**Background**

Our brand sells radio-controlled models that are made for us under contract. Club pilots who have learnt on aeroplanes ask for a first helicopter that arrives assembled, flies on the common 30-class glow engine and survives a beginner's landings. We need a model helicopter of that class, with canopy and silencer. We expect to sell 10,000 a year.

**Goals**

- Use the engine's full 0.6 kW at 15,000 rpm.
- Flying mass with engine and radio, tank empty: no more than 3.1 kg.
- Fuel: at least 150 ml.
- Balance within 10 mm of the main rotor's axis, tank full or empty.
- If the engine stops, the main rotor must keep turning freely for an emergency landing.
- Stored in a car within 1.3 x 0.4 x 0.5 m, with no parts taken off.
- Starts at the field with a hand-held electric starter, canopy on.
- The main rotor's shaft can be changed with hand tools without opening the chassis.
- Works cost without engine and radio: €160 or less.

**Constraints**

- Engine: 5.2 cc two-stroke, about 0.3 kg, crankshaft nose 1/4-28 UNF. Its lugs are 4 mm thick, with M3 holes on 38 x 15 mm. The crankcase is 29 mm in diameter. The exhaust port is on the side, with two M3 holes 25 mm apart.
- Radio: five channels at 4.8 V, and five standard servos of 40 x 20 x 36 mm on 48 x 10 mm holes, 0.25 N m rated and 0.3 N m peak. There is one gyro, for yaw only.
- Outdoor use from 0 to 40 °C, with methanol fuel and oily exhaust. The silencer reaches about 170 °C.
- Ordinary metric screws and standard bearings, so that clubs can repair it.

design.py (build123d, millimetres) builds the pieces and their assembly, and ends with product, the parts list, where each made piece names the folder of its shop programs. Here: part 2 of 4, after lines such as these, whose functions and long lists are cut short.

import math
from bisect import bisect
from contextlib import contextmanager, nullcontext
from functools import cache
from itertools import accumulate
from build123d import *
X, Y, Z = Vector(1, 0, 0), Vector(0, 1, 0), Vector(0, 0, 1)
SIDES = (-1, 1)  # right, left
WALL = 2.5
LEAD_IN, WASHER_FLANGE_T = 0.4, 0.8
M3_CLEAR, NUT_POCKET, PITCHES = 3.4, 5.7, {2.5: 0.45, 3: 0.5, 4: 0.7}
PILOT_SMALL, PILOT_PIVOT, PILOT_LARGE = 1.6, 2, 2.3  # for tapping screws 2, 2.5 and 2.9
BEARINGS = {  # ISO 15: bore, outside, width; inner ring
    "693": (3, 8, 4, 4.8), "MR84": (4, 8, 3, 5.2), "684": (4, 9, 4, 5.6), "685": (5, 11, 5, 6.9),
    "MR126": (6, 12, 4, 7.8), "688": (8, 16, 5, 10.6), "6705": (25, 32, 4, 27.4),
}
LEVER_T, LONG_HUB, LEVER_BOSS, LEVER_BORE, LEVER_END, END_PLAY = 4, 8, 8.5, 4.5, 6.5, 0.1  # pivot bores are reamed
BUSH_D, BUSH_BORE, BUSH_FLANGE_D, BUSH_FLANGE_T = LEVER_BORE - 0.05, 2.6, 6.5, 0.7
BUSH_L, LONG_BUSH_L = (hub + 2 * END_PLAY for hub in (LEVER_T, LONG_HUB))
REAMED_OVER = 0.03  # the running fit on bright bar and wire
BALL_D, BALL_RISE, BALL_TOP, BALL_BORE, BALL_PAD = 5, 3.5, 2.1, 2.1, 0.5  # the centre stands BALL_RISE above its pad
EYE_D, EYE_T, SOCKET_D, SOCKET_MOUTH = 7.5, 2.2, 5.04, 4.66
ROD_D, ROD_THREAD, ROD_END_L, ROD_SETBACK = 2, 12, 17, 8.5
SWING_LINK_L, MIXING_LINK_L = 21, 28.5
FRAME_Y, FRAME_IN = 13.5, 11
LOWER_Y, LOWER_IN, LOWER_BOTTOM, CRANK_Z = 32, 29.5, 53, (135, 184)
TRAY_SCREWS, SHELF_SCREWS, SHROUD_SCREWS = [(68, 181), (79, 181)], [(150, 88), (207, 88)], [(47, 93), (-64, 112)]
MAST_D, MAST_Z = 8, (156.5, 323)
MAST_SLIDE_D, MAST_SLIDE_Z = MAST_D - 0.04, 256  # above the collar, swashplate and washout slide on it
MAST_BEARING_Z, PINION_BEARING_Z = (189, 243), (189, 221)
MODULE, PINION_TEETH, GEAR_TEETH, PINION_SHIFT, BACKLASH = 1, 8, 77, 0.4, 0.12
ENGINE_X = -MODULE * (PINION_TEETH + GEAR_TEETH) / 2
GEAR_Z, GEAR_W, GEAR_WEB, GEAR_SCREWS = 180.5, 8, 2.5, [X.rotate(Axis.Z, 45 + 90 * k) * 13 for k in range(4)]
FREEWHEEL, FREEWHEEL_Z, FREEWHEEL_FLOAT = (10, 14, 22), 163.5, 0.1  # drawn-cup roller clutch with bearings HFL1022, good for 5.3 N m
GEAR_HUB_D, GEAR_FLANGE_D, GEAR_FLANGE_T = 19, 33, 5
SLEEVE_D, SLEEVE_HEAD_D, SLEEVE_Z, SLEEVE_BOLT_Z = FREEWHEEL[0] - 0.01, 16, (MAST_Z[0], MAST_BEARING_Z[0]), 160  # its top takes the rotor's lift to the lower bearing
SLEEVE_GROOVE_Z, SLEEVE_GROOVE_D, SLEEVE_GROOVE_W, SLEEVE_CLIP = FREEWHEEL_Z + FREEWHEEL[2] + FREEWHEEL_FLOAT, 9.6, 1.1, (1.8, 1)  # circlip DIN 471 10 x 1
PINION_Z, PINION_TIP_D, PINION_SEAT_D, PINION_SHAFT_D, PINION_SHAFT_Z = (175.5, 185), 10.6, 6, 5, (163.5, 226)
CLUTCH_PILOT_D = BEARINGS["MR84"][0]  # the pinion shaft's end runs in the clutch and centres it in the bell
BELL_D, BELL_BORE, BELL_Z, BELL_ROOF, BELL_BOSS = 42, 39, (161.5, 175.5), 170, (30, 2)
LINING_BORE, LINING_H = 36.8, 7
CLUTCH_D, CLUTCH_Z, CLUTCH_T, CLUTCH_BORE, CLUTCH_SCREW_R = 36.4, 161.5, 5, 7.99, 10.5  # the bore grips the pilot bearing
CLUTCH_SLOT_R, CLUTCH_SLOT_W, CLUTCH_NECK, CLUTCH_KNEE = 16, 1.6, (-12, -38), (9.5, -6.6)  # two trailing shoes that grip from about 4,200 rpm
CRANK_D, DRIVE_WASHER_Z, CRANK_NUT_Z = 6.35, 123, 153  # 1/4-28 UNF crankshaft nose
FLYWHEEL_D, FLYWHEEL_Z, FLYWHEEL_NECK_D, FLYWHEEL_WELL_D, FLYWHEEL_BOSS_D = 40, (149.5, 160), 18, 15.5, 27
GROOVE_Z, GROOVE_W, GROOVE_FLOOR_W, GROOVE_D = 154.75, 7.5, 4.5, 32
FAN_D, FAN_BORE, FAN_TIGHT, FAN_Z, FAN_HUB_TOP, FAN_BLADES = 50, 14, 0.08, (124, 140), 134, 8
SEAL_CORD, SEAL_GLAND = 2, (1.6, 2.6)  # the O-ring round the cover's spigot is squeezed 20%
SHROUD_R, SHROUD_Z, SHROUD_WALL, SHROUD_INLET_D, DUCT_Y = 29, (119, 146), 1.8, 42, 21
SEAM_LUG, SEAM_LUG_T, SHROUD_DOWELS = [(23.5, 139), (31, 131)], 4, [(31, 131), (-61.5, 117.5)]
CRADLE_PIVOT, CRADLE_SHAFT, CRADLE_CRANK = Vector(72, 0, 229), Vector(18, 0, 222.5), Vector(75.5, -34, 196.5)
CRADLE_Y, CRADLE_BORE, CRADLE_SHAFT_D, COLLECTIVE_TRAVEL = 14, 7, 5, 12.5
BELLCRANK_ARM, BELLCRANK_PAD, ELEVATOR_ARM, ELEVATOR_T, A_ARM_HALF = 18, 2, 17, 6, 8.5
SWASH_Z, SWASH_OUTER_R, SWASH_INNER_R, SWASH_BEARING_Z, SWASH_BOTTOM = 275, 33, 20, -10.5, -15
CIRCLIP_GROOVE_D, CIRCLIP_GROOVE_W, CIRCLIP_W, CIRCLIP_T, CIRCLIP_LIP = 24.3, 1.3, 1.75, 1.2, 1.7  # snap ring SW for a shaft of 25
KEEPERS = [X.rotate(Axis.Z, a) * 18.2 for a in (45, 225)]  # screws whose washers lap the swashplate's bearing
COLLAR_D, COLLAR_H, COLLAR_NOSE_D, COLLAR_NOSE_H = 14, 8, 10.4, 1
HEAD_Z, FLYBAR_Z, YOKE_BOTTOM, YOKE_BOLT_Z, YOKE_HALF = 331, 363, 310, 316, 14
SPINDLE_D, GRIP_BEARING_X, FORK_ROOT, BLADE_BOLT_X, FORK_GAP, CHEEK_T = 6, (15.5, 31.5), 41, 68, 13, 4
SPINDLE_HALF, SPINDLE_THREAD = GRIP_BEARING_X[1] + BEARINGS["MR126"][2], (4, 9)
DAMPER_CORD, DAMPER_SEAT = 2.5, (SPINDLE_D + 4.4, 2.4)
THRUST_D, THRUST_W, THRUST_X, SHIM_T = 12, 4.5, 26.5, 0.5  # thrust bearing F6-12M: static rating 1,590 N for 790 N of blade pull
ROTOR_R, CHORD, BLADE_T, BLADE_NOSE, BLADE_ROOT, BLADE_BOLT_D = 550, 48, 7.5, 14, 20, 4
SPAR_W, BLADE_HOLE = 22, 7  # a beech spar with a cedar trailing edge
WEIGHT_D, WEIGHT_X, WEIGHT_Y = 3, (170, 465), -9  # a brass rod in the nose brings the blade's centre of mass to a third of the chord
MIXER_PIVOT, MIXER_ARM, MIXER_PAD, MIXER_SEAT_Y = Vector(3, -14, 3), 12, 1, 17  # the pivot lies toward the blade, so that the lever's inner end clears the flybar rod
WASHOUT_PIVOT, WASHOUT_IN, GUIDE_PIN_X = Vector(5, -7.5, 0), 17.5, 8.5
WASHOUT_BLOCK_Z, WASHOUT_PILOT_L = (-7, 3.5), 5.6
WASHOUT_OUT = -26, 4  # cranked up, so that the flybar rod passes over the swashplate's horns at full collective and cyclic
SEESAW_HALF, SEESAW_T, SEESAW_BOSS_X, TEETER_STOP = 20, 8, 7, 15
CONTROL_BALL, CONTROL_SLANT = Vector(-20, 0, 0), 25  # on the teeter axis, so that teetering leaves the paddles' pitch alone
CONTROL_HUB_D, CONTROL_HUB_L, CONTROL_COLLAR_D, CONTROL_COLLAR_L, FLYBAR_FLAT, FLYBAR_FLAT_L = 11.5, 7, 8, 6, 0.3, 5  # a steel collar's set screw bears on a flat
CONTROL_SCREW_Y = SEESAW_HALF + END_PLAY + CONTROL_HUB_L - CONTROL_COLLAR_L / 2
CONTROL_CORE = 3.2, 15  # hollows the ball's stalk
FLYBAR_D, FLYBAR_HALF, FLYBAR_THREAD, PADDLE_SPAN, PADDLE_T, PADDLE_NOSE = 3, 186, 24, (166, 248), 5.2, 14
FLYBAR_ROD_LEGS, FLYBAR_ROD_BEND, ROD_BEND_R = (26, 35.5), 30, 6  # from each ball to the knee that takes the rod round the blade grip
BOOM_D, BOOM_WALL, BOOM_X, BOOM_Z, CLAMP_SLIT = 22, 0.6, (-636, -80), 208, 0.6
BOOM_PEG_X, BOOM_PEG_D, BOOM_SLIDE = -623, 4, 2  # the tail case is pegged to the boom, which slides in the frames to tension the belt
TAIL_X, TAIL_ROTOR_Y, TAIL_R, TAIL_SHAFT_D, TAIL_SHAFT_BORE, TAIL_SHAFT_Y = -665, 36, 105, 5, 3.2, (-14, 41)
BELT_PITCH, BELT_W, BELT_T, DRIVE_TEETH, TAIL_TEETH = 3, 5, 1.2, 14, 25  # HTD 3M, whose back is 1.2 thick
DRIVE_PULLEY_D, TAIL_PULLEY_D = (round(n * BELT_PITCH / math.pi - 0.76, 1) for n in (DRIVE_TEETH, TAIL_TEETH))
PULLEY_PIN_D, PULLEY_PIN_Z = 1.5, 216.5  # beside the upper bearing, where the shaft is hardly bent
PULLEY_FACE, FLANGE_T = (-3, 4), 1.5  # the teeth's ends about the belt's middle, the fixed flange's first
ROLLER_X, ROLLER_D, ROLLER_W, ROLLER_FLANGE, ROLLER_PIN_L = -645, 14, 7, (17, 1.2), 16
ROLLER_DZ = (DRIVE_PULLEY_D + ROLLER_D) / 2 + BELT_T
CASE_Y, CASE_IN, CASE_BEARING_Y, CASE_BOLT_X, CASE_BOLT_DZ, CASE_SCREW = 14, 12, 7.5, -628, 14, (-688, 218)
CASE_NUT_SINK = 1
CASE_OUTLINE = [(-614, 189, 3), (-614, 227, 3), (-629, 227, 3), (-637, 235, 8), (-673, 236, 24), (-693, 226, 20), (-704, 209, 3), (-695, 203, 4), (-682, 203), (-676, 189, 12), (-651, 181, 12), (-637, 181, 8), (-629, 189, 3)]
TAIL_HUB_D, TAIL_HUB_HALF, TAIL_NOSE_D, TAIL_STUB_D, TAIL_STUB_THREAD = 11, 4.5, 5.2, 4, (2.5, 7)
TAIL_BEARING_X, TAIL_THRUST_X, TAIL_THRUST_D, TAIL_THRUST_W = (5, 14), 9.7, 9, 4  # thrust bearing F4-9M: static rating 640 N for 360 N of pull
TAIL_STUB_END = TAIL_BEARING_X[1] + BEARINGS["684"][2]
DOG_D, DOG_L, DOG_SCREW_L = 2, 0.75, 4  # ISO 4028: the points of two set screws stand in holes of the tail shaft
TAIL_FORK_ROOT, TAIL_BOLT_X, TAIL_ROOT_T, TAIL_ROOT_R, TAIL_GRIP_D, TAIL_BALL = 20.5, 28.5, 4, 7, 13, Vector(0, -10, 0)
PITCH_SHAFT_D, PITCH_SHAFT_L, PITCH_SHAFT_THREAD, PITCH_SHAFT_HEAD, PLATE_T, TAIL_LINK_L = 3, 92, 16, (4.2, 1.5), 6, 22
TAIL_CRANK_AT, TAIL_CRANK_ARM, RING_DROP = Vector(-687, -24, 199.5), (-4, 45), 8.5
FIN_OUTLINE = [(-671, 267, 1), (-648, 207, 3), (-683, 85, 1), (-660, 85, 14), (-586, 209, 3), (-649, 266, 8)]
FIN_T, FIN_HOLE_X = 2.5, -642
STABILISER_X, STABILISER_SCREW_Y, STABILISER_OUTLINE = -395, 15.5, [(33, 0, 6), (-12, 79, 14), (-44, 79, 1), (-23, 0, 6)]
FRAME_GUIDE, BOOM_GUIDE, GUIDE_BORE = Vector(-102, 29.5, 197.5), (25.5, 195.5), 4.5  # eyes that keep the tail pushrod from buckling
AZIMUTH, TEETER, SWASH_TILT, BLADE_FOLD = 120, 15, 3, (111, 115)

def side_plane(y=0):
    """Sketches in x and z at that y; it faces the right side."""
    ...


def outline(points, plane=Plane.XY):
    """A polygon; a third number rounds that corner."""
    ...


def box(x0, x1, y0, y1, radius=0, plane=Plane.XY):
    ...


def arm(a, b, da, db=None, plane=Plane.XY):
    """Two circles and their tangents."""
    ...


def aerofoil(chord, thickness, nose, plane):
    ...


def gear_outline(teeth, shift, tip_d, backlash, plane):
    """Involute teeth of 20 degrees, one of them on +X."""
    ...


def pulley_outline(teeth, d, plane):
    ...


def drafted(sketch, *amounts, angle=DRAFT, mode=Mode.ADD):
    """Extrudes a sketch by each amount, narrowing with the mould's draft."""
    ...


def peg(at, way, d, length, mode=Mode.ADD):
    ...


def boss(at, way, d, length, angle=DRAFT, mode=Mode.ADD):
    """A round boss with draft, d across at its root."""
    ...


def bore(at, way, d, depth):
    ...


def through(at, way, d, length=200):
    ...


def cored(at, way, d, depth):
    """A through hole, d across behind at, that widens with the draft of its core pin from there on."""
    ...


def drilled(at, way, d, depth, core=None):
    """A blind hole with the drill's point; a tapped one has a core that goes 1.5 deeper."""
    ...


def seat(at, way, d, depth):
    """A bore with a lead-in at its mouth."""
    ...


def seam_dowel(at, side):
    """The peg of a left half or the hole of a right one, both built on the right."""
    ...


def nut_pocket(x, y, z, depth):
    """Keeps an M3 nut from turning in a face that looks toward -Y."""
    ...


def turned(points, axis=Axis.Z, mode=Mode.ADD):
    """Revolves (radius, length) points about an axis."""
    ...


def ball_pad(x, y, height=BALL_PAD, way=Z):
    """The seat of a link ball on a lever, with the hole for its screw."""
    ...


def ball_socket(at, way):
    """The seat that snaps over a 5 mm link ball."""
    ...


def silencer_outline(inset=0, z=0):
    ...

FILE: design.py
def shroud_body(inset=0):
    """The right half of the fan housing and its duct, or what lies inset deep inside."""
    (z0, z1), r, i = SHROUD_Z, SHROUD_R - inset, inset
    duct = [(ENGINE_X, z0 + 2 + i), (-5 + i, z0 + 2 + i, 2 + i), (-3 + i, 95 + i, 6 - i), (37 - i, 95 + i, 6 - i), (33 - i, z1 - 2 - i, 38 - i), (ENGINE_X, z1 - 2 - i)]
    with BuildPart() as body:
        drafted(outline(duct, side_plane()), DUCT_Y - inset, angle=2)
        face = body.faces().sort_by(Axis.Y)[0]
        fillet([e for e in face.edges() if e.center().Z > z0 + 8 and e.center().X > ENGINE_X + 5 or e.center().X > 33], 4.5 - inset)
        turned([(0, z0 + i), (r, z0 + 2 + i, 5 - i), (r, z1 - 0.5 - i, 6 - i), (0, z1 + 1.5 - i)], Axis((ENGINE_X, 0, 0), Z))
        split(bisect_by=side_plane(), keep=Keep.TOP)
    return body.part


def shroud_openings():
    """Air inlet, the hole round the crankcase, and the mouth over the cylinder."""
    with BuildPart() as openings:
        peg((ENGINE_X, 0, SHROUD_Z[1] - 8), Z, SHROUD_INLET_D, 50)
        peg((ENGINE_X, 0, SHROUD_Z[0] + 6), -Z, 25, 70)
        extrude(outline([(1.5, 10), (32.5, 10), (30, -17, 2), (4, -17, 2)], Plane.XY.offset(100)), -50)
    return openings.part


def shroud(side):
    with BuildPart() as half:
        add(shroud_body())
        for (x, z), root in zip(SHROUD_SCREWS, ((33, 104), (-58, 124))):  # lugs to the lower frame
            extrude(arm((x, z), root, 7.5, 6, side_plane()), WALL)
            boss((x, 0, z), -Y, 7.4, LOWER_IN, 0.8)
            bore((x, -LOWER_IN, z), Y, PILOT_LARGE, 9)
            boss((x, 0, z), -Y, 3.8, LOWER_IN - 11, 1, Mode.SUBTRACT)
        (x, z), end = SEAM_LUG  # the flange that joins the two halves over the duct
        for a, b in (((x, z), end), ((x, z), (x - 5, z - 5)), (end, (end[0] - 5, end[1] - 5))):
            drafted(arm(a, b, 7, plane=side_plane()), SEAM_LUG_T)
        through((x, 0, z), Y, 2.7 if side < 0 else PILOT_PIVOT, 2 * SEAM_LUG_T)
        add(shroud_body(SHROUD_WALL), mode=Mode.SUBTRACT)
        add(shroud_openings(), mode=Mode.SUBTRACT)
        for x, z in SHROUD_DOWELS:
            seam_dowel((x, 0, z), side)
        if side > 0:
            mirror(about=Plane.XZ, mode=Mode.REPLACE)
    return half.part


def make_right_shroud():
    return shroud(-1)


def make_left_shroud():
    return shroud(1)


def make_fan():  # pressed on the flywheel's knurl
    deck = Plane.XY.offset(FAN_Z[0] + 2)
    with BuildPart() as fan:
        peg((0, 0, FAN_Z[0]), Z, FAN_D, 2)
        boss(deck.origin, Z, FAN_BORE + 5, FAN_HUB_TOP - deck.origin.Z)
        for k in range(FAN_BLADES):
            drafted(arm((12, 0), (FAN_D / 2 - 1.5, -4), 1.8, plane=deck.rotated((0, 0, 360 * k / FAN_BLADES))), FAN_Z[1] - deck.origin.Z)
        through(deck.origin, Z, FAN_BORE - FAN_TIGHT)
    return fan.part


def flywheel_profile():
    r, (z0, z1) = FLYWHEEL_D / 2, FLYWHEEL_Z
    groove = [(r, GROOVE_Z - GROOVE_W / 2), (GROOVE_D / 2, GROOVE_Z - GROOVE_FLOOR_W / 2), (GROOVE_D / 2, GROOVE_Z + GROOVE_FLOOR_W / 2), (r, GROOVE_Z + GROOVE_W / 2)]
    hub = [(FAN_BORE / 2 - 0.5, DRIVE_WASHER_Z), (FAN_BORE / 2, DRIVE_WASHER_Z + 0.5), (FAN_BORE / 2, FAN_HUB_TOP), (FLYWHEEL_NECK_D / 2, FAN_HUB_TOP), (FLYWHEEL_NECK_D / 2, z0), (r - 0.5, z0), (r, z0 + 0.5)]
    return hub, groove, [(r, z1 - 0.5), (r - 0.5, z1), (FLYWHEEL_BOSS_D / 2, z1), (FLYWHEEL_BOSS_D / 2, CLUTCH_Z)]


def make_flywheel():
    hub, groove, top = flywheel_profile()
    with BuildPart() as wheel:
        turned([(0, DRIVE_WASHER_Z), *hub, *groove, *top, (0, CLUTCH_Z)])
        through((0, 0, CLUTCH_Z), Z, 6.4)
        bore((0, 0, CRANK_NUT_Z), Z, FLYWHEEL_WELL_D, 20)
        for side in SIDES:
            drilled((side * CLUTCH_SCREW_R, 0, CLUTCH_Z), -Z, 3, 7, 2.5)
    return wheel.part


def make_clutch(stock=0):
    """A slot frees each shoe, which hangs on a neck of the rim. stock: left on the rim for grinding."""
    root, end = CLUTCH_NECK
    with BuildLine() as path:
        neck = CenterArc((0, 0), CLUTCH_SLOT_R, root, end - root)
        Polyline(neck @ 1, CLUTCH_KNEE, (-CLUTCH_D / 2 - 2, CLUTCH_KNEE[1]))
    slot = Face(path.wire().offset_2d(CLUTCH_SLOT_W / 2))
    with BuildPart() as clutch:
        peg((0, 0, 0), Z, CLUTCH_D + 2 * stock, CLUTCH_T)
        for turn in (0, 180):
            extrude(slot.rotate(Axis.Z, turn), CLUTCH_T, dir=Z, mode=Mode.SUBTRACT)
        through((0, 0, 0), Z, CLUTCH_BORE)
        for side in SIDES:
            through((side * CLUTCH_SCREW_R, 0, 0), Z, M3_CLEAR)
    return clutch.part


def bell_back():
    r, top, (boss_d, boss_h) = BELL_D / 2, BELL_Z[1], BELL_BOSS
    return [(r, top - boss_h - 1), (r - 1, top - boss_h), (boss_d / 2, top - boss_h), (boss_d / 2, top - 0.5), (boss_d / 2 - 0.5, top)]


def make_clutch_bell():
    r, (z0, z1), seat = BELL_D / 2, BELL_Z, PINION_SEAT_D / 2
    with BuildPart() as bell:
        turned([(seat, BELL_ROOF), (BELL_BORE / 2, BELL_ROOF), (BELL_BORE / 2, z0), (r, z0), *bell_back(), (seat, z1)])
    return bell.part


def make_clutch_lining():
    with BuildPart() as lining:
        peg((0, 0, 0), Z, BELL_BORE - 0.06, LINING_H)
        through((0, 0, 0), Z, LINING_BORE)
    return lining.part


def pinion_profile(stock=0):
    """The turned blank, with stock for grinding its journals; the bell's seat is knurled and 0.05 tight."""
    seat, shaft, tip, (z0, z1) = PINION_SEAT_D / 2 + 0.025, PINION_SHAFT_D / 2 + stock, PINION_TIP_D / 2, PINION_SHAFT_Z
    pilot = CLUTCH_PILOT_D / 2 + stock
    lower = [(pilot - 0.4, z0), (pilot, z0 + 0.4), (pilot, BELL_ROOF), (seat - 0.4, BELL_ROOF), (seat, BELL_ROOF + 0.4), (seat, PINION_Z[0]), (tip, PINION_Z[0])]
    return lower, [(tip, PINION_Z[1]), (3, PINION_Z[1]), (3, PINION_BEARING_Z[0]), (shaft, PINION_BEARING_Z[0]), (shaft, z1 - 0.4), (shaft - 0.4, z1)]


def make_pinion_shaft():
    lower, upper = pinion_profile()
    with BuildPart() as shaft:
        turned([(0, PINION_SHAFT_Z[0]), *lower[:-1], *upper[1:], (0, PINION_SHAFT_Z[1])])
        extrude(gear_outline(PINION_TEETH, PINION_SHIFT, PINION_TIP_D, BACKLASH / 2, Plane.XY.offset(PINION_Z[0])), PINION_Z[1] - PINION_Z[0], dir=Z)
        through((0, 0, PULLEY_PIN_Z), X, PULLEY_PIN_D)
    return shaft.part


def make_drive_pulley():
    high, (flange, end) = PINION_BEARING_Z[1], (BOOM_Z - z for z in PULLEY_FACE)
    with BuildPart() as pulley:
        turned([(0, high), (3.3, high), (3.3, high - 2), (5, high - 2), (5.2, flange + FLANGE_T), (8, flange + FLANGE_T), (8, flange), (0, flange)])
        extrude(pulley_outline(DRIVE_TEETH, DRIVE_PULLEY_D, Plane.XY.offset(end)), flange - end)
        through((0, 0, high), Z, PINION_SHAFT_D + REAMED_OVER)
        through((0, 0, PULLEY_PIN_Z), X, PULLEY_PIN_D)
    return pulley.part


def loose_flange(d, length):
    """A pulley's second flange, trapped between the teeth and a bearing's inner ring."""
    with BuildPart() as flange:
        peg((0, 0, 0), Z, d, FLANGE_T)
        boss((0, 0, FLANGE_T), Z, 7, length - FLANGE_T)
        cored((0, 0, FLANGE_T / 2), Z, 5.15, length)
    return flange.part


def make_drive_pulley_flange():
    return loose_flange(16, BOOM_Z - PULLEY_FACE[1] - PINION_BEARING_Z[0] - BEARINGS["685"][2])


def make_main_gear():
    tip_d = MODULE * (GEAR_TEETH + 2 - 2 * PINION_SHIFT)
    with BuildPart() as gear:
        extrude(gear_outline(GEAR_TEETH, -PINION_SHIFT, tip_d, BACKLASH, Plane.XY), GEAR_W / 2, both=True)
        for way in (Z, -Z):
            bore(way * GEAR_WEB / 2, way, 67, GEAR_W)
        for k in range(6):  # ribs
            extrude(arm((GEAR_FLANGE_D / 2 + 1.5, 0), (34, 0), 2, plane=Plane.XY.rotated((0, 0, 60 * k))), -GEAR_W / 2)
        through((0, 0, 0), Z, GEAR_HUB_D + REAMED_OVER)
        for at in GEAR_SCREWS:
            through(at, Z, 3.1)
    return gear.part


def gear_hub_profile():
    """The outside, from below; the gear lies on the flange."""
    r, rim, z0, z1, face = GEAR_HUB_D / 2, GEAR_FLANGE_D / 2, FREEWHEEL_Z, FREEWHEEL_Z + FREEWHEEL[2], GEAR_Z - GEAR_WEB / 2
    return [(r - LEAD_IN, z0), (r, z0 + LEAD_IN), (r, face - GEAR_FLANGE_T), (rim, face - GEAR_FLANGE_T)], [(rim, face), (r, face), (r, z1 - LEAD_IN), (r - LEAD_IN, z1)]


def make_gear_hub():
    """The roller clutch is pressed into it."""
    lower, upper = gear_hub_profile()
    with BuildPart() as hub:
        turned([(0, lower[0][1]), *lower, *upper, (0, upper[-1][1])])
        seat((0, 0, upper[-1][1]), -Z, FREEWHEEL[1] - 0.02, FREEWHEEL[2])
        for at in GEAR_SCREWS:
            through(at + Z * GEAR_Z, Z, 3)
    return hub.part


def sleeve_profile(stock=0):
    r, head, (z0, z1), shoulder = SLEEVE_D / 2 + stock, SLEEVE_HEAD_D / 2, SLEEVE_Z, FREEWHEEL_Z - FREEWHEEL_FLOAT
    return [(r - LEAD_IN, z1), (r, z1 - LEAD_IN), (r, shoulder), (head, shoulder), (head, z0)]


def make_freewheel_sleeve():
    """The hardened race of the roller clutch. It is bolted to the mast, which can overrun the gear when the engine stops."""
    groove = make_ring(SLEEVE_GROOVE_D, SLEEVE_HEAD_D, SLEEVE_GROOVE_W)
    with BuildPart() as sleeve:
        turned([(0, SLEEVE_Z[1]), *sleeve_profile(), (0, SLEEVE_Z[0])])
        add(Pos(0, 0, SLEEVE_GROOVE_Z) * groove, mode=Mode.SUBTRACT)
        through((0, 0, SLEEVE_Z[0]), Z, MAST_D + REAMED_OVER)
        through((0, 0, SLEEVE_BOLT_Z), Y, 3.1)
    return sleeve.part


def make_mast():
    r, slide, (z0, z1) = MAST_D / 2, MAST_SLIDE_D / 2, MAST_Z
    with BuildPart() as mast:
        turned([(0, z0), (r - 0.5, z0), (r, z0 + 0.5), (r, MAST_SLIDE_Z), (slide, MAST_SLIDE_Z), (slide, z1 - 0.5), (slide - 0.5, z1), (0, z1)])
        for z, way in mast_holes():
            through((0, 0, z), way, 3.1)
    return mast.part


def mast_holes():
    return [(SLEEVE_BOLT_Z, Y), (YOKE_BOLT_Z, Y.rotate(Axis.Z, AZIMUTH))]


def collar_profile():
    r = COLLAR_D / 2
    return [(COLLAR_NOSE_D / 2, 0), (COLLAR_NOSE_D / 2, COLLAR_NOSE_H), (r, COLLAR_NOSE_H), (r, COLLAR_H)]


def make_mast_collar():
    with BuildPart() as collar:
        turned([(MAST_D / 2 + 0.015, 0), *collar_profile(), (MAST_D / 2 + 0.015, COLLAR_H)])
        bore((0, 0, COLLAR_H - 3), X, 3, COLLAR_D)
    return collar.part


# ---------------------------------------------------------------- levers and links

def bush_profile(length):
    r, flange = BUSH_D / 2, BUSH_FLANGE_D / 2
    return [(r - 0.2, 0), (r, 0.2), (r, length), (flange, length), (flange, length + BUSH_FLANGE_T)]


def bush(length):
    with BuildPart() as sleeve:
        turned([(BUSH_BORE / 2, 0), *bush_profile(length), (BUSH_BORE / 2, length + BUSH_FLANGE_T)])
    return sleeve.part


def make_pivot_bush():
    return bush(BUSH_L)


def make_long_bush():
    return bush(LONG_BUSH_L)


def rod_length(centres):
    return round(centres - 2 * ROD_SETBACK)


def pushrod(name):
    """Steel wire with M2 cut on both ends."""
    with BuildPart() as rod:
        peg((0, 0, 0), X, ROD_D, rod_length(ROD_CENTRES[name]))
    return rod.part


FLYBAR_ROD_FEEDS = [leg - ROD_SETBACK - ROD_BEND_R * math.tan(math.radians(FLYBAR_ROD_BEND / 2)) for leg in FLYBAR_ROD_LEGS]


def make_flybar_rod():
    """A pushrod with one bend, toward +Y; the lower ball lies on the origin."""
    with BuildPart() as rod:
        with BuildLine() as path:
            first = Line((ROD_SETBACK, 0), (ROD_SETBACK + FLYBAR_ROD_FEEDS[0], 0))
            knee = JernArc(first @ 1, first % 1, ROD_BEND_R, FLYBAR_ROD_BEND)
            Line(knee @ 1, knee @ 1 + knee % 1 * FLYBAR_ROD_FEEDS[1])
        with BuildSketch(Plane.YZ.offset(ROD_SETBACK)):
            Circle(ROD_D / 2)
        sweep(path=path.wire())
    return rod.part


def double_link(length, web):
    with BuildPart() as link:
        for eye, way in ((0, 1), (length, -1)):
            extrude(arm((eye, 0), (eye + way * 10, 0), EYE_D, web), EYE_T / 2, both=True)
        extrude(box(9, length - 9, -web / 2, web / 2), 1.5, both=True)
        for eye in (0, length):
            ball_socket((eye, 0, 0), Z)
    return link.part


def make_side_link():
    return double_link(SIDE_LINK_L, 4.2)


def make_mixing_link():
    return double_link(MIXING_LINK_L, 4.2)


def make_swing_link():
    """Hinged about Y at the origin, with a ball socket across that at its other end."""
    with BuildPart() as link:
        peg((0, -LONG_HUB / 2, 0), Y, 7.5, LONG_HUB)
        extrude(box(2, SWING_LINK_L - 7, -LEVER_T / 2, LEVER_T / 2), 2, both=True)
        extrude(arm((SWING_LINK_L - 9, 0), (SWING_LINK_L, 0), LEVER_T - 0.2, EYE_D), EYE_T / 2, both=True)
        through((0, 0, 0), Y, LEVER_BORE)
        ball_socket((SWING_LINK_L, 0, 0), Z)
    return link.part


def make_tail_link():
    with BuildPart() as link:
        peg((0, 0, -LEVER_T / 2), Z, 7.5, LEVER_T)
        extrude(arm((0, 0), (TAIL_LINK_L, 0), 4.5, EYE_D), EYE_T / 2, both=True)
        through((0, 0, 0), Z, LEVER_BORE)
        ball_socket((TAIL_LINK_L, 0, 0), Z)
    return link.part


def make_a_arm():
    gap, wide = ELEVATOR_T / 2 + END_PLAY, A_ARM_HALF
    with BuildPart() as link:
        extrude(outline([(0, -wide), (A_ARM_L - 6, -2), (A_ARM_L - 6, 2), (0, wide), (0, gap), (9, gap), (26, 0.6), (26, -0.6), (9, -gap), (0, -gap)]), 1.8, both=True)
        extrude(arm((A_ARM_L - 9, 0), (A_ARM_L, 0), 3.6, EYE_D), EYE_T / 2, both=True)
        for side in SIDES:
            peg((0, side * gap, 0), Y * side, 7, wide - gap)
        through((0, 0, 0), Y, 3 + REAMED_OVER)
        ball_socket((A_ARM_L, 0, 0), Z)
    return link.part


def cradle_arm(side):
    """One side of the collective cradle, pressed on its tube and its shaft."""
    plane, pivot, shaft = side_plane(-CRADLE_Y - LEVER_T / 2), (CRADLE_PIVOT.X, CRADLE_PIVOT.Z), (CRADLE_SHAFT.X, CRADLE_SHAFT.Z)
    with BuildPart() as lever:
        extrude(arm(shaft, pivot, 10, 14, plane), LEVER_T / 2, both=True)
        if side < 0:  # the crank for the collective servo
            extrude(arm(pivot, (CRADLE_CRANK.X, CRADLE_CRANK.Z), 13, 7.5, plane), LEVER_T / 2, both=True)
            root = Vector(CRADLE_CRANK.X, -CRADLE_Y - LEVER_T, CRADLE_CRANK.Z)
            boss(root, -Y, 6, root.Y - CRADLE_CRANK.Y - BALL_RISE)
            bore(CRADLE_CRANK + Y * BALL_RISE, Y, PILOT_SMALL, 5)
        for at in (CRADLE_PIVOT, CRADLE_SHAFT):
            seat((at.X, -CRADLE_Y, at.Z), -Y, CRADLE_SHAFT_D - 0.05, LEVER_T)
        if side > 0:
            mirror(about=Plane.XZ, mode=Mode.REPLACE)
    return lever.part


def make_right_cradle_arm():
    return cradle_arm(-1)


def make_left_cradle_arm():
    return cradle_arm(1)


def cradle_tube_profile():
    r, end, half = CRADLE_BORE / 2 - 0.02, CRADLE_SHAFT_D / 2, CRADLE_Y + LEVER_T - 0.2
    return [(end - 0.3, half), (end, half - 0.3), (end, CRADLE_Y), (r - 0.2, CRADLE_Y), (r, CRADLE_Y - 0.2)]


def make_cradle_tube():  # turns in the reamed bores of the upper frames
    half = cradle_tube_profile()
    with BuildPart() as tube:
        turned([(0, half[0][1]), *half, *((r, -z) for r, z in half[::-1]), (0, -half[0][1])])
        through((0, 0, 0), Z, 3.2)
    return tube.part


def tapped_shaft(d, length, thread, depth):
    """A shaft along Z about the origin, tapped at both ends."""
    r, half = d / 2, length / 2
    with BuildPart() as shaft:
        turned([(0, -half), (r - 0.3, -half), (r, 0.3 - half), (r, half - 0.3), (r - 0.3, half), (0, half)])
        for way in (Z, -Z):
            drilled(way * half, -way, thread, depth, thread - PITCHES[thread])
    return shaft.part


def make_cradle_shaft():
    return tapped_shaft(CRADLE_SHAFT_D, 2 * (CRADLE_Y + LEVER_T), 2.5, 7)


def make_aileron_bellcrank():
    """A T, so that it serves both sides."""
    ends = [(-BELLCRANK_ARM, 0), (0, -BELLCRANK_ARM), (0, BELLCRANK_ARM)]
    with BuildPart() as crank:
        peg((0, 0, -LEVER_T / 2), Z, 12, LEVER_T)
        for end in ends:
            extrude(arm((0, 0), end, LEVER_BOSS, LEVER_END), LEVER_T / 2, both=True)
        for x, y in ends:
            ball_pad(x, y, BELLCRANK_PAD)
        through((0, 0, 0), Z, LEVER_BORE)
    return crank.part


def make_elevator_lever():
    with BuildPart() as lever:
        for end in ((ELEVATOR_ARM, 0), (0, -ELEVATOR_ARM)):
            extrude(arm((0, 0), end, 8.5, 7), ELEVATOR_T / 2, both=True)
        for way in (Z, -Z):
            boss((0, 0, 0), way, 9.6, FRAME_IN - 0.2)
        through((0, 0, 0), Z, CRADLE_SHAFT_D + REAMED_OVER)
        through((ELEVATOR_ARM, 0, 0), Z, 3)
        through((0, -ELEVATOR_ARM, 0), Z, PILOT_SMALL)
    return lever.part


# ---------------------------------------------------------------- swashplate and washout

def make_swash_outer_ring():
    _, outside, width, _ = BEARINGS["6705"]
    z0, z1, tip = SWASH_BOTTOM + 1.5, SWASH_BEARING_Z + width, SWASH_OUTER_R - BALL_RISE
    with BuildPart() as ring:
        turned([(15.1, SWASH_BOTTOM), (19, SWASH_BOTTOM, 1.5), (19.2, z1), (14.9, z1)])
        for k in range(4):
            horn = [(17, z0 - 0.5), (24.5, z0 + 1.5, 8), (tip, z1), (tip, 3, 1), (tip - 4, 3, 1), (tip - 4.4, z0 + 8.5, 2), (22, z1), (17, z1)]
            with BuildPart(mode=Mode.PRIVATE) as one:
                extrude(outline(horn, Plane.XZ), 4, both=True)
                extrude(outline([(-2.6, z0 - 2), (2.6, z0 - 2), (2.8, z1), (2.6, 4), (-2.6, 4), (-2.8, z1)], Plane.YZ), 40, mode=Mode.INTERSECT)
                through((0, 0, 0), X, PILOT_SMALL)
            add(one.part.rotate(Axis.Z, 90 * k))
        for at in KEEPERS:
            boss(at + Z * z1, -Z, 5.6, 7.5)
            bore(at + Z * z1, -Z, PILOT_SMALL, 6)
        seat((0, 0, z1), -Z, outside - 0.08, width)
    return ring.part


def make_swash_inner_ring():
    """Its bore flares so that the mast clears it with both cyclic controls at their ends."""
    bearing, width, tip = BEARINGS["6705"][0] / 2 + 0.04, BEARINGS["6705"][2], SWASH_INNER_R - BALL_RISE
    shoulder, lip, groove = SWASH_BEARING_Z + width, SWASH_BEARING_Z - CIRCLIP_GROOVE_W, CIRCLIP_GROOVE_D / 2
    spigot = [(10.2, lip - CIRCLIP_LIP), (bearing - 0.5, lip - CIRCLIP_LIP), (bearing - 0.1, lip), (groove, lip), (groove, SWASH_BEARING_Z), (bearing, SWASH_BEARING_Z), (bearing, shoulder)]
    with BuildPart() as ring:
        turned([*spigot, (13.4, shoulder), (13.5, 0), (11.5, 3), (8.03, 3), (8.03, -2.5), (7.2, -2.5), (7.2, -3.8), (9.8, -5.5)])
        for k in range(4):
            way = X.rotate(Axis.Z, 90 * k)
            peg(way * 10, way, 6, tip - 10)
            bore(way * tip, -way, PILOT_SMALL, 5)
    return ring.part


def make_washout_block():
    """Each pivot lies beside the mast, so that its screw finds a full thread."""
    with BuildPart() as block:
        for end in WASHOUT_BLOCK_Z:
            boss((0, 0, 0), Z * end, 12.4, abs(end))
        extrude(arm((-GUIDE_PIN_X, 0), (GUIDE_PIN_X, 0), 6), 2.5, both=True)
        for side in SIDES:
            peg(WASHOUT_PIVOT * side, Y * side, 6.6, -WASHOUT_PIVOT.Y)
        for side in SIDES:
            bore(WASHOUT_PIVOT * side, Y * side, PILOT_PIVOT, WASHOUT_PILOT_L)
            through((side * GUIDE_PIN_X, 0, 0), Z, 2.1)
        through((0, 0, 0), Z, MAST_D)
    return block.part


WASHOUT_Y = -WASHOUT_PIVOT.Y + LONG_BUSH_L / 2  # the middle of the arm


def make_washout_arm():
    """Its boss reaches in to the swing link, which hangs in the mast's plane."""
    reach = WASHOUT_Y - LONG_BUSH_L / 2
    with BuildPart() as lever:
        for end in ((WASHOUT_IN, 0), WASHOUT_OUT):
            extrude(arm((0, 0), end, LEVER_BOSS + 0.5, LEVER_END + 0.5), LEVER_T / 2, both=True)
        for way in (Z, -Z):
            boss(way * LEVER_T / 2, way, 7.8, (LONG_HUB - LEVER_T) / 2)
        boss((WASHOUT_IN, 0, -LEVER_T / 2), -Z, LEVER_END + 0.3, reach - LEVER_T / 2)
        ball_pad(*WASHOUT_OUT)
        through((0, 0, 0), Z, LEVER_BORE)
        through((WASHOUT_IN, 0, 0), Z, PILOT_PIVOT)
    return lever.part

# ---------------------------------------------------------------- rotor head

def make_yoke():
    bottom, pivot, bolt = YOKE_BOTTOM - HEAD_Z, FLYBAR_Z - HEAD_Z, YOKE_BOLT_Z - HEAD_Z
    ear, stop_half, tilt = SEESAW_BOSS_X + END_PLAY, 5, math.radians(TEETER_STOP)
    stop = pivot - SEESAW_T / 2 / math.cos(tilt) - stop_half * math.tan(tilt)
    with BuildPart() as yoke:
        peg((0, 0, bottom), Z, 15, -bottom)
        peg((-YOKE_HALF, 0, 0), X, 15.4, 2 * YOKE_HALF)
        for side in SIDES:
            boss((0, 0, bolt), Y * side, 8, 8)
            peg((side * GUIDE_PIN_X, 0, bottom), Z, 6, 7)
            drafted(box(side * ear, side * (ear + LEVER_T), 4, pivot + 5, 1.5, side_plane()), 5.2, -5.2, angle=0.6)
        extrude(box(-ear - 1, ear + 1, 4, stop - 1, plane=side_plane()), 1.5, both=True)
        drafted(box(-ear - 1, ear + 1, stop - 3, stop + 0.05, plane=side_plane()), stop_half, -stop_half, angle=0.6)  # teeter stop
        seat((0, 0, bottom), Z, MAST_D, MAST_Z[1] - YOKE_BOTTOM)
        bore((0, 0, bottom), Z, 6, -bottom - 4.5)
        through((0, 0, bolt), Y, 3.1)
        through((0, 0, 0), X, SPINDLE_D + 1)
        through((0, 0, pivot), X, LEVER_BORE)
        for side in SIDES:
            seat((side * YOKE_HALF, 0, 0), X * -side, *DAMPER_SEAT)  # damper seats
            bore((side * GUIDE_PIN_X, 0, bottom), Z, 2, 5)
    return yoke.part


def make_spindle():
    return tapped_shaft(SPINDLE_D, 2 * SPINDLE_HALF, *SPINDLE_THREAD)


DAMPER_WASHER = SPINDLE_D + 0.1, SPINDLE_D + 4, 7.6, GRIP_BEARING_X[0] - YOKE_HALF


def make_damper_washer():
    """A thin flange, and a nose that bears on a bearing's inner ring alone."""
    bore_d, d, nose_d, length = DAMPER_WASHER
    with BuildPart() as washer:
        peg((0, 0, 0), Z, d, WASHER_FLANGE_T)
        peg((0, 0, 0), Z, nose_d, length)
        through((0, 0, 0), Z, bore_d)
    return washer.part


# The outer radial bearing floats in its seat, so that the blade's pull goes through the thrust bearing alone.
GRIP_BORE, GRIP_SEAT_D = 8.6, BEARINGS["MR126"][1] + 0.04


def pitch_arm_outline():
    end = MIXER_PIVOT.X - 4.5
    return [(end, MIXER_PIVOT.Z - 4.5, 4), (20, -4), (30, -4, 2), (30, 4, 2), (20, 5), (end, MIXER_PIVOT.Z + 4.5, 4)]


def make_blade_grip():
    start, half, tip = GRIP_BEARING_X[0], FORK_GAP / 2, BLADE_BOLT_X + 10
    _, outside, width, _ = BEARINGS["MR126"]
    with BuildPart() as grip:
        fork = [(FORK_ROOT - 8, -6), (FORK_ROOT - 1, -half - CHEEK_T), (tip, -half - CHEEK_T), (tip, -half), (FORK_ROOT, -half)]
        drafted(outline(fork + [(x, -z) for x, z in fork[::-1]], side_plane()), 10, -10, angle=0.6)
        extrude(outline([(FORK_ROOT - 9, -7), (FORK_ROOT + 2, -10.5), (tip, -10.5, 9), (tip, 10.5, 9), (FORK_ROOT + 2, 10.5), (FORK_ROOT - 9, 7)]), 15, both=True, mode=Mode.INTERSECT)
        peg((start, 0, 0), X, 17, FORK_ROOT - start)
        extrude(outline(pitch_arm_outline(), side_plane(MIXER_PIVOT.Y + 2.5)), 2.5, both=True)
        with BuildPart(mode=Mode.PRIVATE) as web:
            drafted(outline(pitch_arm_outline(), side_plane(MIXER_PIVOT.Y + 2.5)), MIXER_PIVOT.Y + 2.5, angle=-0.6)
            split(bisect_by=Plane.YZ.offset(start), keep=Keep.TOP)
        add(web.part)
        drafted(box(start + 2.2, 27.8, -1.9, 2.3, 1, side_plane(MIXER_PIVOT.Y)), -6.8, mode=Mode.SUBTRACT)
        through((0, 0, 0), X, GRIP_BORE)
        seat((start, 0, 0), X, outside, width)
        seat((FORK_ROOT, 0, 0), -X, GRIP_SEAT_D, FORK_ROOT - THRUST_X)
        through((BLADE_BOLT_X, 0, 0), Z, BLADE_BOLT_D + 0.1)
        through(MIXER_PIVOT, Y, PILOT_PIVOT, 12)
    return grip.part


def make_mixing_lever():
    with BuildPart() as lever:
        for side in SIDES:
            extrude(arm((0, 0), (side * MIXER_ARM, 0), LEVER_BOSS, LEVER_END), LEVER_T / 2, both=True)
            ball_pad(side * MIXER_ARM, 0, MIXER_PAD)
        through((0, 0, 0), Z, LEVER_BORE)
    return lever.part


def make_seesaw():
    half = [(4.5, -5), (SEESAW_BOSS_X, -4), (SEESAW_BOSS_X, 4), (4.5, 5), (4.5, SEESAW_HALF), (-4.5, SEESAW_HALF)]
    lug = [(-3, MIXER_SEAT_Y), (-MIXER_ARM - 3, MIXER_SEAT_Y, 1), (-MIXER_ARM - 3, MIXER_SEAT_Y - 5, 1), (-3, MIXER_SEAT_Y - 8)]
    with BuildPart() as seesaw:
        drafted(outline(half + [(-x, -y, *r) for x, y, *r in half]), SEESAW_T / 2, -SEESAW_T / 2, angle=0.6)
        for turn in (0, 180):
            extrude(outline(lug, Plane.XY.rotated((0, 0, turn))), 2.5, both=True)
        through((0, 0, 0), Y, FLYBAR_D + REAMED_OVER)
        through((0, 0, 0), X, PILOT_PIVOT)
        for side in SIDES:
            bore((side * MIXER_ARM, -side * MIXER_SEAT_Y, 0), Y * side, PILOT_SMALL, 5)
    return seesaw.part


def make_flybar():
    with BuildPart() as bar:
        peg((0, -FLYBAR_HALF, 0), Y, FLYBAR_D, 2 * FLYBAR_HALF)
        for side in SIDES:
            extrude(box(-FLYBAR_D, FLYBAR_D, side * CONTROL_SCREW_Y - FLYBAR_FLAT_L / 2, side * CONTROL_SCREW_Y + FLYBAR_FLAT_L / 2, plane=Plane.XY.offset(FLYBAR_D / 2 - FLYBAR_FLAT)), 1, mode=Mode.SUBTRACT)
    return bar.part


CONTROL_STUD = Y.rotate(Axis.X, -CONTROL_SLANT)  # square to the flybar rod's upper leg


def make_flybar_arm(drilled_holes=True):
    """It is also the collar that keeps the flybar centred."""
    face, pad = -SEESAW_HALF - END_PLAY, CONTROL_BALL - CONTROL_STUD * BALL_RISE
    with BuildPart() as lever:
        boss((pad.X, face - 1.5, pad.Z), Y, 6.6, -face + 1.5)
        split(bisect_by=Plane(pad, z_dir=CONTROL_STUD), keep=Keep.BOTTOM)
        for way in (Y, -Y):
            boss((0, face - CONTROL_HUB_L / 2, 0), way, CONTROL_HUB_D, CONTROL_HUB_L / 2)
        extrude(arm((0, 0), (pad.X, pad.Z), 9, 7, side_plane(face - CONTROL_HUB_L / 2)), 2, both=True)
        boss((pad.X, face - CONTROL_HUB_L / 2 - 2, pad.Z), Y, *CONTROL_CORE, mode=Mode.SUBTRACT)
        through((0, 0, 0), Y, FLYBAR_D + 0.2)
        seat((0, face - CONTROL_HUB_L, 0), Y, CONTROL_COLLAR_D - 0.08, CONTROL_COLLAR_L)
        if drilled_holes:
            drilled(pad, -CONTROL_STUD, PILOT_SMALL, 4.8)
            bore((0, -CONTROL_SCREW_Y, 0), Z, 3.1, CONTROL_HUB_D)
    return lever.part


def make_flybar_collar():  # knurled, and pressed into the arm
    r = CONTROL_COLLAR_D / 2
    with BuildPart() as collar:
        turned([(0, 0), (r, 0), (r, CONTROL_COLLAR_L - LEAD_IN), (r - LEAD_IN, CONTROL_COLLAR_L), (0, CONTROL_COLLAR_L)])
        through((0, 0, 0), Z, FLYBAR_D + REAMED_OVER)
        bore((0, 0, CONTROL_COLLAR_L / 2), X, 3, r)
    return collar.part


def make_paddle(tapped=True):
    length = PADDLE_SPAN[1] - PADDLE_SPAN[0]
    with BuildPart() as paddle:
        extrude(aerofoil(CHORD, PADDLE_T, PADDLE_NOSE, Plane.YZ), length, dir=X)
        extrude(aerofoil(CHORD + 1, PADDLE_T + 1.4, PADDLE_NOSE + 0.5, Plane.YZ.offset(length)), 3, dir=-X)  # tip rim
        if tapped:
            drilled((0, 0, 0), X, FLYBAR_D, FLYBAR_HALF - PADDLE_SPAN[0] + 1.5, 2.5)
    return paddle.part


def blade_strip(y0, y1):
    """What lies of the blade between two lines along it."""
    with BuildPart() as strip:
        extrude(aerofoil(CHORD, BLADE_T, BLADE_NOSE, Plane.YZ.offset(-BLADE_ROOT)), ROTOR_R - BLADE_BOLT_X + BLADE_ROOT, dir=X)
        extrude(box(-ROTOR_R, ROTOR_R, y0, y1), BLADE_T, both=True, mode=Mode.INTERSECT)
    return strip.part


def weight_slot():
    """From the underside; it stops short of the tip, so that wood stands between the weight and the air."""
    with BuildPart() as slot:
        extrude(arm(*((x, WEIGHT_Y) for x in WEIGHT_X), WEIGHT_D, plane=Plane.XY.offset(WEIGHT_D / 2)), -BLADE_T)
    return slot.part


def make_main_blade():
    """The spar. Finished blades are weighed and paired within 0.2 g, and to 1 mm in their centre of mass."""
    with BuildPart() as blade:
        add(blade_strip(-CHORD, SPAR_W - BLADE_NOSE))
        add(weight_slot(), mode=Mode.SUBTRACT)
        through((0, 0, 0), Z, BLADE_HOLE)
    return blade.part


def make_trailing_edge():
    return blade_strip(SPAR_W - BLADE_NOSE, CHORD)


def make_blade_weight():
    with BuildPart() as weight:
        peg((WEIGHT_X[0], WEIGHT_Y, 0), X, WEIGHT_D, WEIGHT_X[1] - WEIGHT_X[0])
    return weight.part


def make_weight_resin():
    """Fills the slot over the weight, and is sanded flush."""
    with BuildPart() as resin:
        add(weight_slot())
        add(blade_strip(-CHORD, 0), mode=Mode.INTERSECT)
        extrude(box(*WEIGHT_X, -CHORD, 0, plane=Plane.XY.offset(-0.5)), BLADE_T, mode=Mode.SUBTRACT)
        add(make_blade_weight(), mode=Mode.SUBTRACT)
    return resin.part


def make_root_plate():
    """Glued to the blade's root; its spigot lines the bolt hole."""
    with BuildPart() as plate:
        drafted(outline([(-BLADE_ROOT, -10, 3), (BLADE_ROOT, -10, 3), (BLADE_ROOT, 20, 8), (-BLADE_ROOT, 20, 8)]), FORK_GAP / 2, angle=0.6)
        extrude(aerofoil(CHORD, BLADE_T + 0.04, BLADE_NOSE, Plane.YZ), 30, both=True, mode=Mode.SUBTRACT)
        boss((0, 0, FORK_GAP / 2 - 1), -Z, BLADE_HOLE - 0.05, FORK_GAP / 2 - 1.1)
        cored((0, 0, 0), Z, BLADE_BOLT_D + 0.1, FORK_GAP)
    return plate.part


# ---------------------------------------------------------------- tail

def make_boom():
    with BuildPart() as boom:
        peg((0, 0, 0), X, BOOM_D, BOOM_X[1] - BOOM_X[0])
        through((0, 0, 0), X, BOOM_D - 2 * BOOM_WALL, 1200)
        through((BOOM_PEG_X - BOOM_X[0], 0, 0), Y, BOOM_PEG_D)
    return boom.part


def tail_case(side):
    inner = side_plane(-CASE_IN)
    rim = [(CASE_BOLT_X - 2, 225.4), (-638.5, 233.2), (-672, 233.2), (-691, 224.3), (-701, 210), (-694, 204.6), (-681, 204.4), (-677, 195), (-671, 189.6), (-650, 182.8), (-638.5, 182.8), (CASE_BOLT_X - 2, 190.6)]
    with BuildPart() as case:
        extrude(outline(CASE_OUTLINE, inner), CASE_Y - CASE_IN)
        for a, b in zip(rim, rim[1:]):
            drafted(arm(a, b, 2, plane=inner), -CASE_IN)
        for x in (-616, CASE_BOLT_X - 2):  # boom saddles
            drafted(box(x - 1.5, x + 1.5, 190.5, 225.5, plane=inner), -CASE_IN)
        bolts = [(CASE_BOLT_X, BOOM_Z + s * CASE_BOLT_DZ) for s in SIDES]
        for x, z in (*bolts, CASE_SCREW):
            boss((x, -CASE_IN, z), Y, 7.2, CASE_IN)
        boss((TAIL_X, -CASE_IN, BOOM_Z), Y, 16, CASE_IN - CASE_BEARING_Y)
        seat((TAIL_X, -CASE_BEARING_Y, BOOM_Z), -Y, *BEARINGS["685"][1:3])
        through((TAIL_X, 0, BOOM_Z), Y, 9)
        for s in SIDES:  # roller pins
            boss((ROLLER_X, -CASE_IN, BOOM_Z + s * ROLLER_DZ), Y, 7, CASE_IN - BEARINGS["693"][2] / 2 - 0.2, 7)
            bore((ROLLER_X, 0, BOOM_Z + s * ROLLER_DZ), -Y, 3, ROLLER_PIN_L / 2 + 0.2)
        bore((BOOM_X[0] - 0.5, 0, BOOM_Z), X, BOOM_D - 0.04, 40)
        peg((BOOM_PEG_X, -BOOM_D / 2 - 1, BOOM_Z), Y, BOOM_PEG_D - 0.1, 2.4)
        extrude(box(TAIL_X, -600, 180, 240, plane=side_plane()), CLAMP_SLIT / 2, mode=Mode.SUBTRACT)
        for x, z in bolts:
            cored((x, -CASE_IN, z), Y, M3_CLEAR, CASE_IN)
            if side > 0:
                nut_pocket(x, -CASE_Y, z, CASE_NUT_SINK)
        if side < 0:
            cored((CASE_SCREW[0], -CASE_IN, CASE_SCREW[1]), Y, 3.1, CASE_IN)
        else:
            through((CASE_SCREW[0], 0, CASE_SCREW[1]), Y, PILOT_LARGE)
        if side < 0:  # the bellcrank's bracket
            x, y, z = TAIL_CRANK_AT + Z * (BUSH_L / 2)
            drafted(box(x - 3.5, x + 3.5, z - 0.1, z + 5.5, 1, side_plane(-CASE_IN)), -y + 4 - CASE_IN, angle=0.6)
            through((x, y, z), Z, PILOT_PIVOT, 20)
        else:
            mirror(about=Plane.XZ, mode=Mode.REPLACE)
    return case.part


def make_right_tail_case():
    return tail_case(-1)


def make_left_tail_case():
    return tail_case(1)


def make_tail_shaft():
    r, inside, (y0, y1) = TAIL_SHAFT_D / 2, TAIL_SHAFT_BORE / 2, TAIL_SHAFT_Y
    with BuildPart() as shaft:
        turned([(inside, y0), (r - 0.3, y0), (r, y0 + 0.3), (r, y1 - 0.3), (r - 0.3, y1), (inside, y1)])
        through((0, 0, TAIL_ROTOR_Y), Y, DOG_D)
    return shaft.part


def make_belt_roller():  # pressed on its bearing, up to a lip
    r, half, (flange_d, flange_t), (_, outside, width, _) = ROLLER_D / 2, ROLLER_W / 2, ROLLER_FLANGE, BEARINGS["693"]
    side = [(r, half), (flange_d / 2, half + 0.3), (flange_d / 2, half + flange_t), (0, half + flange_t)]
    with BuildPart() as roller:
        turned(side + [(u, -v) for u, v in side[::-1]])
        seat((0, 0, half + flange_t), -Z, outside - 0.08, half + flange_t + width / 2)
        through((0, 0, 0), Z, outside - 1.2)
    return roller.part


def make_tail_pulley():  # pressed on the shaft's knurl
    flange, top = PULLEY_FACE
    with BuildPart() as pulley:
        extrude(pulley_outline(TAIL_TEETH, TAIL_PULLEY_D, Plane.XY.offset(flange)), top - flange)
        peg((0, 0, flange), -Z, TAIL_PULLEY_D + 3, FLANGE_T)
        turned([(4.8, flange + 1), (8.2, flange + 1), (8.4, top + 1), (4.6, top + 1)], mode=Mode.SUBTRACT)
        boss((0, 0, flange), -Z, 6.9, CASE_BEARING_Y + flange)
        through((0, 0, 0), Z, TAIL_SHAFT_D - 0.08)
    return pulley.part


def make_tail_pulley_flange():
    return loose_flange(TAIL_PULLEY_D + 3, CASE_BEARING_Y - PULLEY_FACE[1])


def tail_hub_profile():
    """One half, from the middle out."""
    r, nose, stub = TAIL_HUB_D / 2, TAIL_NOSE_D / 2, TAIL_STUB_D / 2
    return [(r, TAIL_HUB_HALF - 0.3), (r - 0.3, TAIL_HUB_HALF), (nose, TAIL_HUB_HALF), (nose, TAIL_BEARING_X[0]), (stub, TAIL_BEARING_X[0]), (stub, TAIL_STUB_END - 0.2), (stub - 0.2, TAIL_STUB_END)]


def make_tail_hub():
    half, (thread, depth) = [*tail_hub_profile(), (0, TAIL_STUB_END)], TAIL_STUB_THREAD
    with BuildPart() as hub:
        turned(half + [(r, -x) for r, x in half[::-1]], Axis.X)
        for way in (X, -X):
            drilled(way * TAIL_STUB_END, -way, thread, depth, thread - PITCHES[thread])
        through((0, 0, 0), Z, TAIL_SHAFT_D + 0.02)
        through((0, 0, 0), Y, 3)
    return hub.part


# As in the main grips, the outer radial bearing floats and the thrust bearing takes the pull.
TAIL_GRIP_BORE, TAIL_SEAT_D = 6.6, BEARINGS["684"][1] + 0.04


def make_tail_grip():
    start, r, gap, tip = TAIL_BEARING_X[0], TAIL_GRIP_D / 2, TAIL_ROOT_T / 2, TAIL_BOLT_X + 5.5
    pad = TAIL_BALL + X * BALL_RISE
    with BuildPart() as grip:
        fork = [(TAIL_FORK_ROOT - 3, -r), (tip, -r), (tip, -gap), (TAIL_FORK_ROOT, -gap)]
        drafted(outline(fork + [(x, -z) for x, z in fork[::-1]], side_plane()), r, -r, angle=0.6)
        extrude(outline([(start, -r - 1), (tip, -r - 1, 6), (tip, r + 1, 6), (start, r + 1)]), 8, both=True, mode=Mode.INTERSECT)
        peg((start, 0, 0), X, TAIL_GRIP_D - 0.4, TAIL_FORK_ROOT - 1 - start)
        drafted(box(start, start + 4.5, -2.9, 2.9, plane=side_plane()), 2.9 - TAIL_BALL.Y, angle=0.6)
        peg(pad, X, 5.4, start + 3 - pad.X)
        through((0, 0, 0), X, TAIL_GRIP_BORE)
        seat((start, 0, 0), X, *BEARINGS["MR84"][1:3])
        bore((TAIL_THRUST_X, 0, 0), X, TAIL_SEAT_D, 30)
        through((TAIL_BOLT_X, 0, 0), Z, 3.1)
        bore(pad, X, PILOT_SMALL, 5)
    return grip.part


def make_tail_blade():
    length = TAIL_R - TAIL_BOLT_X
    with BuildPart() as blade:
        extrude(aerofoil(24, 3, 8, Plane.YZ.offset(4)), length - 4, dir=X)
        extrude(outline([(0, -9), (length + 1, -9), (length + 1, 17), (20, 17), (0, 5)]), 3, both=True, mode=Mode.INTERSECT)
        extrude(arm((0, 0), (12, 0), 2 * TAIL_ROOT_R, 9), TAIL_ROOT_T / 2, both=True)
        through((0, 0, 0), Z, 3.1)
    return blade.part


def make_pitch_shaft():
    with BuildPart() as shaft:
        peg((0, 0, 0), Z, PITCH_SHAFT_D, PITCH_SHAFT_L)
        peg((0, 0, 0), -Z, *PITCH_SHAFT_HEAD)
    return shaft.part


def make_pitch_plate():
    with BuildPart() as plate:
        peg((0, 0, -PLATE_T / 2), Z, 8, PLATE_T)
        for side in SIDES:
            face = Vector(BUSH_L / 2, TAIL_BALL.Y, 0) * side
            extrude(arm((2 * side, 0), (5.2 * side, face.Y), 3.6), 2.2, both=True)
            peg(face, X * side, PLATE_T - 0.4, 5.5)
            bore(face, X * side, PILOT_PIVOT, 5.5)
        through((0, 0, 0), Z, 3.1)
    return plate.part


def make_pitch_ring():
    """Moulded round its bearing. It doesn't turn: its ball sits in the bellcrank."""
    _, outside, width, _ = BEARINGS["693"]
    with BuildPart() as ring:
        peg((0, 0, -width / 2 - 1), Z, outside + 3.5, width + 2)
        peg((0, outside / 2, 0), Y, 3.2, RING_DROP - outside / 2)
        with Locations((0, RING_DROP, 0)):
            Sphere(BALL_D / 2)
        bore((0, 0, -width / 2), Z, outside, width)
        through((0, 0, 0), Z, outside - 1.2)
    return ring.part


def make_tail_bellcrank():
    with BuildPart() as crank:
        extrude(arm((0, 0), (TAIL_CRANK_REACH, 0), 7, EYE_D + 0.5), EYE_T / 2, both=True)
        extrude(arm((0, 0), (TAIL_CRANK_REACH - 8, 0), 7.4, 4), LEVER_T / 2, both=True)
        extrude(arm((0, 0), TAIL_CRANK_ARM, 7, 5.5), LEVER_T / 2, both=True)
        peg((0, 0, -LEVER_T / 2), Z, LEVER_BOSS, LEVER_T)
        through((0, 0, 0), Z, LEVER_BORE)
        through((TAIL_CRANK_REACH, 0, 0), Z, BALL_D + REAMED_OVER)
        ball_pad(*TAIL_CRANK_ARM, way=-Z)
    return crank.part


def make_fin():
    with BuildPart() as fin:
        extrude(outline(FIN_OUTLINE, side_plane(-CASE_Y)), FIN_T)
        for side in SIDES:
            at = (CASE_BOLT_X, -CASE_Y - FIN_T, BOOM_Z + side * CASE_BOLT_DZ)
            boss(at, -Y, 11.5, 2, 35)
            bore(at, -Y, 6.2, 2)
            through(at, Y, M3_CLEAR)
        through((FIN_HOLE_X, 0, BOOM_Z), Y, 3)
    return fin.part


def make_stabiliser():
    right = [(x, -y, r) for x, y, r in STABILISER_OUTLINE[2:0:-1]]
    with BuildPart() as plate:
        extrude(outline(STABILISER_OUTLINE + right), FIN_T)
        for side in SIDES:
            through((0, side * STABILISER_SCREW_Y, 0), Z, 3.1)
    return plate.part


def make_stabiliser_clamp():
    """A U under the boom, with the eye that guides the tail pushrod."""
    r, ear, (guide_y, guide_z) = BOOM_D / 2 - 0.02, STABILISER_SCREW_Y + 4, BOOM_GUIDE
    top, under = r - 0.4, r - 6.6
    with BuildPart() as clamp:
        outer = [(-ear, top), (-ear, under, 1), (-r - 2.5, under, 1), (-r - 2.5, -r - 2.5, r + 2.4), (r + 2.5, -r - 2.5, r + 2.4), (r + 2.5, under, 1), (ear, under, 1), (ear, top)]
        drafted(outline(outer + [(r, top), (r, -r, r - 0.1), (-r, -r, r - 0.1), (-r, top)], Plane.YZ), 6.5, -6.5, angle=0.6)
        extrude(arm((7, -10.4), (guide_y, guide_z - BOOM_Z), 3.4, 8.5, Plane.YZ), 2, both=True)
        through((0, guide_y, guide_z - BOOM_Z), X, GUIDE_BORE)
        for side in SIDES:
            through((0, side * STABILISER_SCREW_Y, top), Z, PILOT_LARGE, 14)
    return clamp.part


# ---------------------------------------------------------------- bought parts

# Threads, cross recesses, the sockets of set screws, the grooves and slits of pins and the balls of bearings aren't drawn
HEADS = {"ISO4762": {2.5: (4.5, 2.5), 3: (5.5, 3), 4: (7, 4)}, "ISO7380": {3: (5.7, 1.65)}, "ISO7045": {2: (4, 1.6)}, "TAPPING": {2: (3.8, 1.65), 2.5: (4.8, 2.05), 2.9: (5.5, 2.4)}}


def make_screw(standard, d, length):
    head_d, head_h = HEADS[standard][d]
    with BuildPart() as screw:
        peg((0, 0, 0), -Z, d, length)
        if standard == "ISO4762":
            peg((0, 0, 0), Z, head_d, head_h)
            with BuildSketch(Plane.XY.offset(head_h)):
                RegularPolygon(0.4 * d, 6, major_radius=False)
            extrude(amount=-0.55 * d, mode=Mode.SUBTRACT)
        elif standard == "ISO7380":
            turned([(0, 0), (head_d / 2, 0), (head_d / 2, 0.25), (0.44 * head_d, 0.5 * head_h), (0.25 * head_d, head_h), (0, head_h)])
            with BuildSketch(Plane.XY.offset(head_h)):
                RegularPolygon(d / 3, 6, major_radius=False)
            extrude(amount=-0.35 * d, mode=Mode.SUBTRACT)
        else:
            turned([(0, 0), (head_d / 2, 0), (head_d / 2, 0.65 * head_h), (0.36 * head_d, head_h), (0, head_h)])
    return screw.part


def make_nut(d, flats, height, collar=0):
    with BuildPart() as nut:
        with BuildSketch():
            RegularPolygon(flats / 2, 6, major_radius=False)
        extrude(amount=height)
        peg((0, 0, 0), Z, flats - 0.4, height + collar)
        through((0, 0, 0), Z, d)
    return nut.part


def make_ring(bore_d, outside, width):
    """A washer, a shim or one ring of a bearing; without a bore, a pin."""
    with BuildPart() as ring:
        peg((0, 0, 0), Z, outside, width)
        if bore_d:
            through((0, 0, 0), Z, bore_d)
    return ring.part


def make_inner_ring(number):
    bore_d, _, width, ring = BEARINGS[number]
    return make_ring(bore_d, ring, width)


def make_outer_ring(number):
    _, outside, width, ring = BEARINGS[number]
    return make_ring(ring + 0.3, outside, width)


def make_set_screw(length):
    with BuildPart() as screw:
        peg((0, 0, 0), -Z, 3, length)
    return screw.part


def make_dog_screw():
    with BuildPart() as screw:
        peg((0, 0, 0), -Z, 3, DOG_SCREW_L - DOG_L)
        peg((0, 0, 0), -Z, DOG_D - 0.04, DOG_SCREW_L)
    return screw.part


PILOT_NUT_L = PINION_SHAFT_Z[0] - CRANK_NUT_Z


def make_pilot_nut():
    """Its spigot centres the clutch on the crankshaft, and the pilot bearing's outer ring stands on it."""
    with BuildPart() as nut:
        add(make_nut(CRANK_D, 10, 5))
        peg((0, 0, 0), Z, CLUTCH_BORE - 0.04, PILOT_NUT_L)
        through((0, 0, 0), Z, CRANK_D)
    return nut.part


def make_roller_clutch():
    bore_d, outside, width = FREEWHEEL
    return make_ring(bore_d + 0.02, outside, width)


def make_silencer_seal():
    """At its free size, in the middle of its gland."""
    squeeze = (SEAL_CORD - SEAL_GLAND[0]) / 2
    with BuildPart() as seal:
        extrude(silencer_outline(squeeze - SEAL_CORD, 0.3), SEAL_CORD)
        extrude(silencer_outline(squeeze, 0.3), SEAL_CORD, mode=Mode.SUBTRACT)
        fillet(seal.edges().filter_by(Plane.XY), SEAL_CORD / 2 - 0.05)
    return seal.part
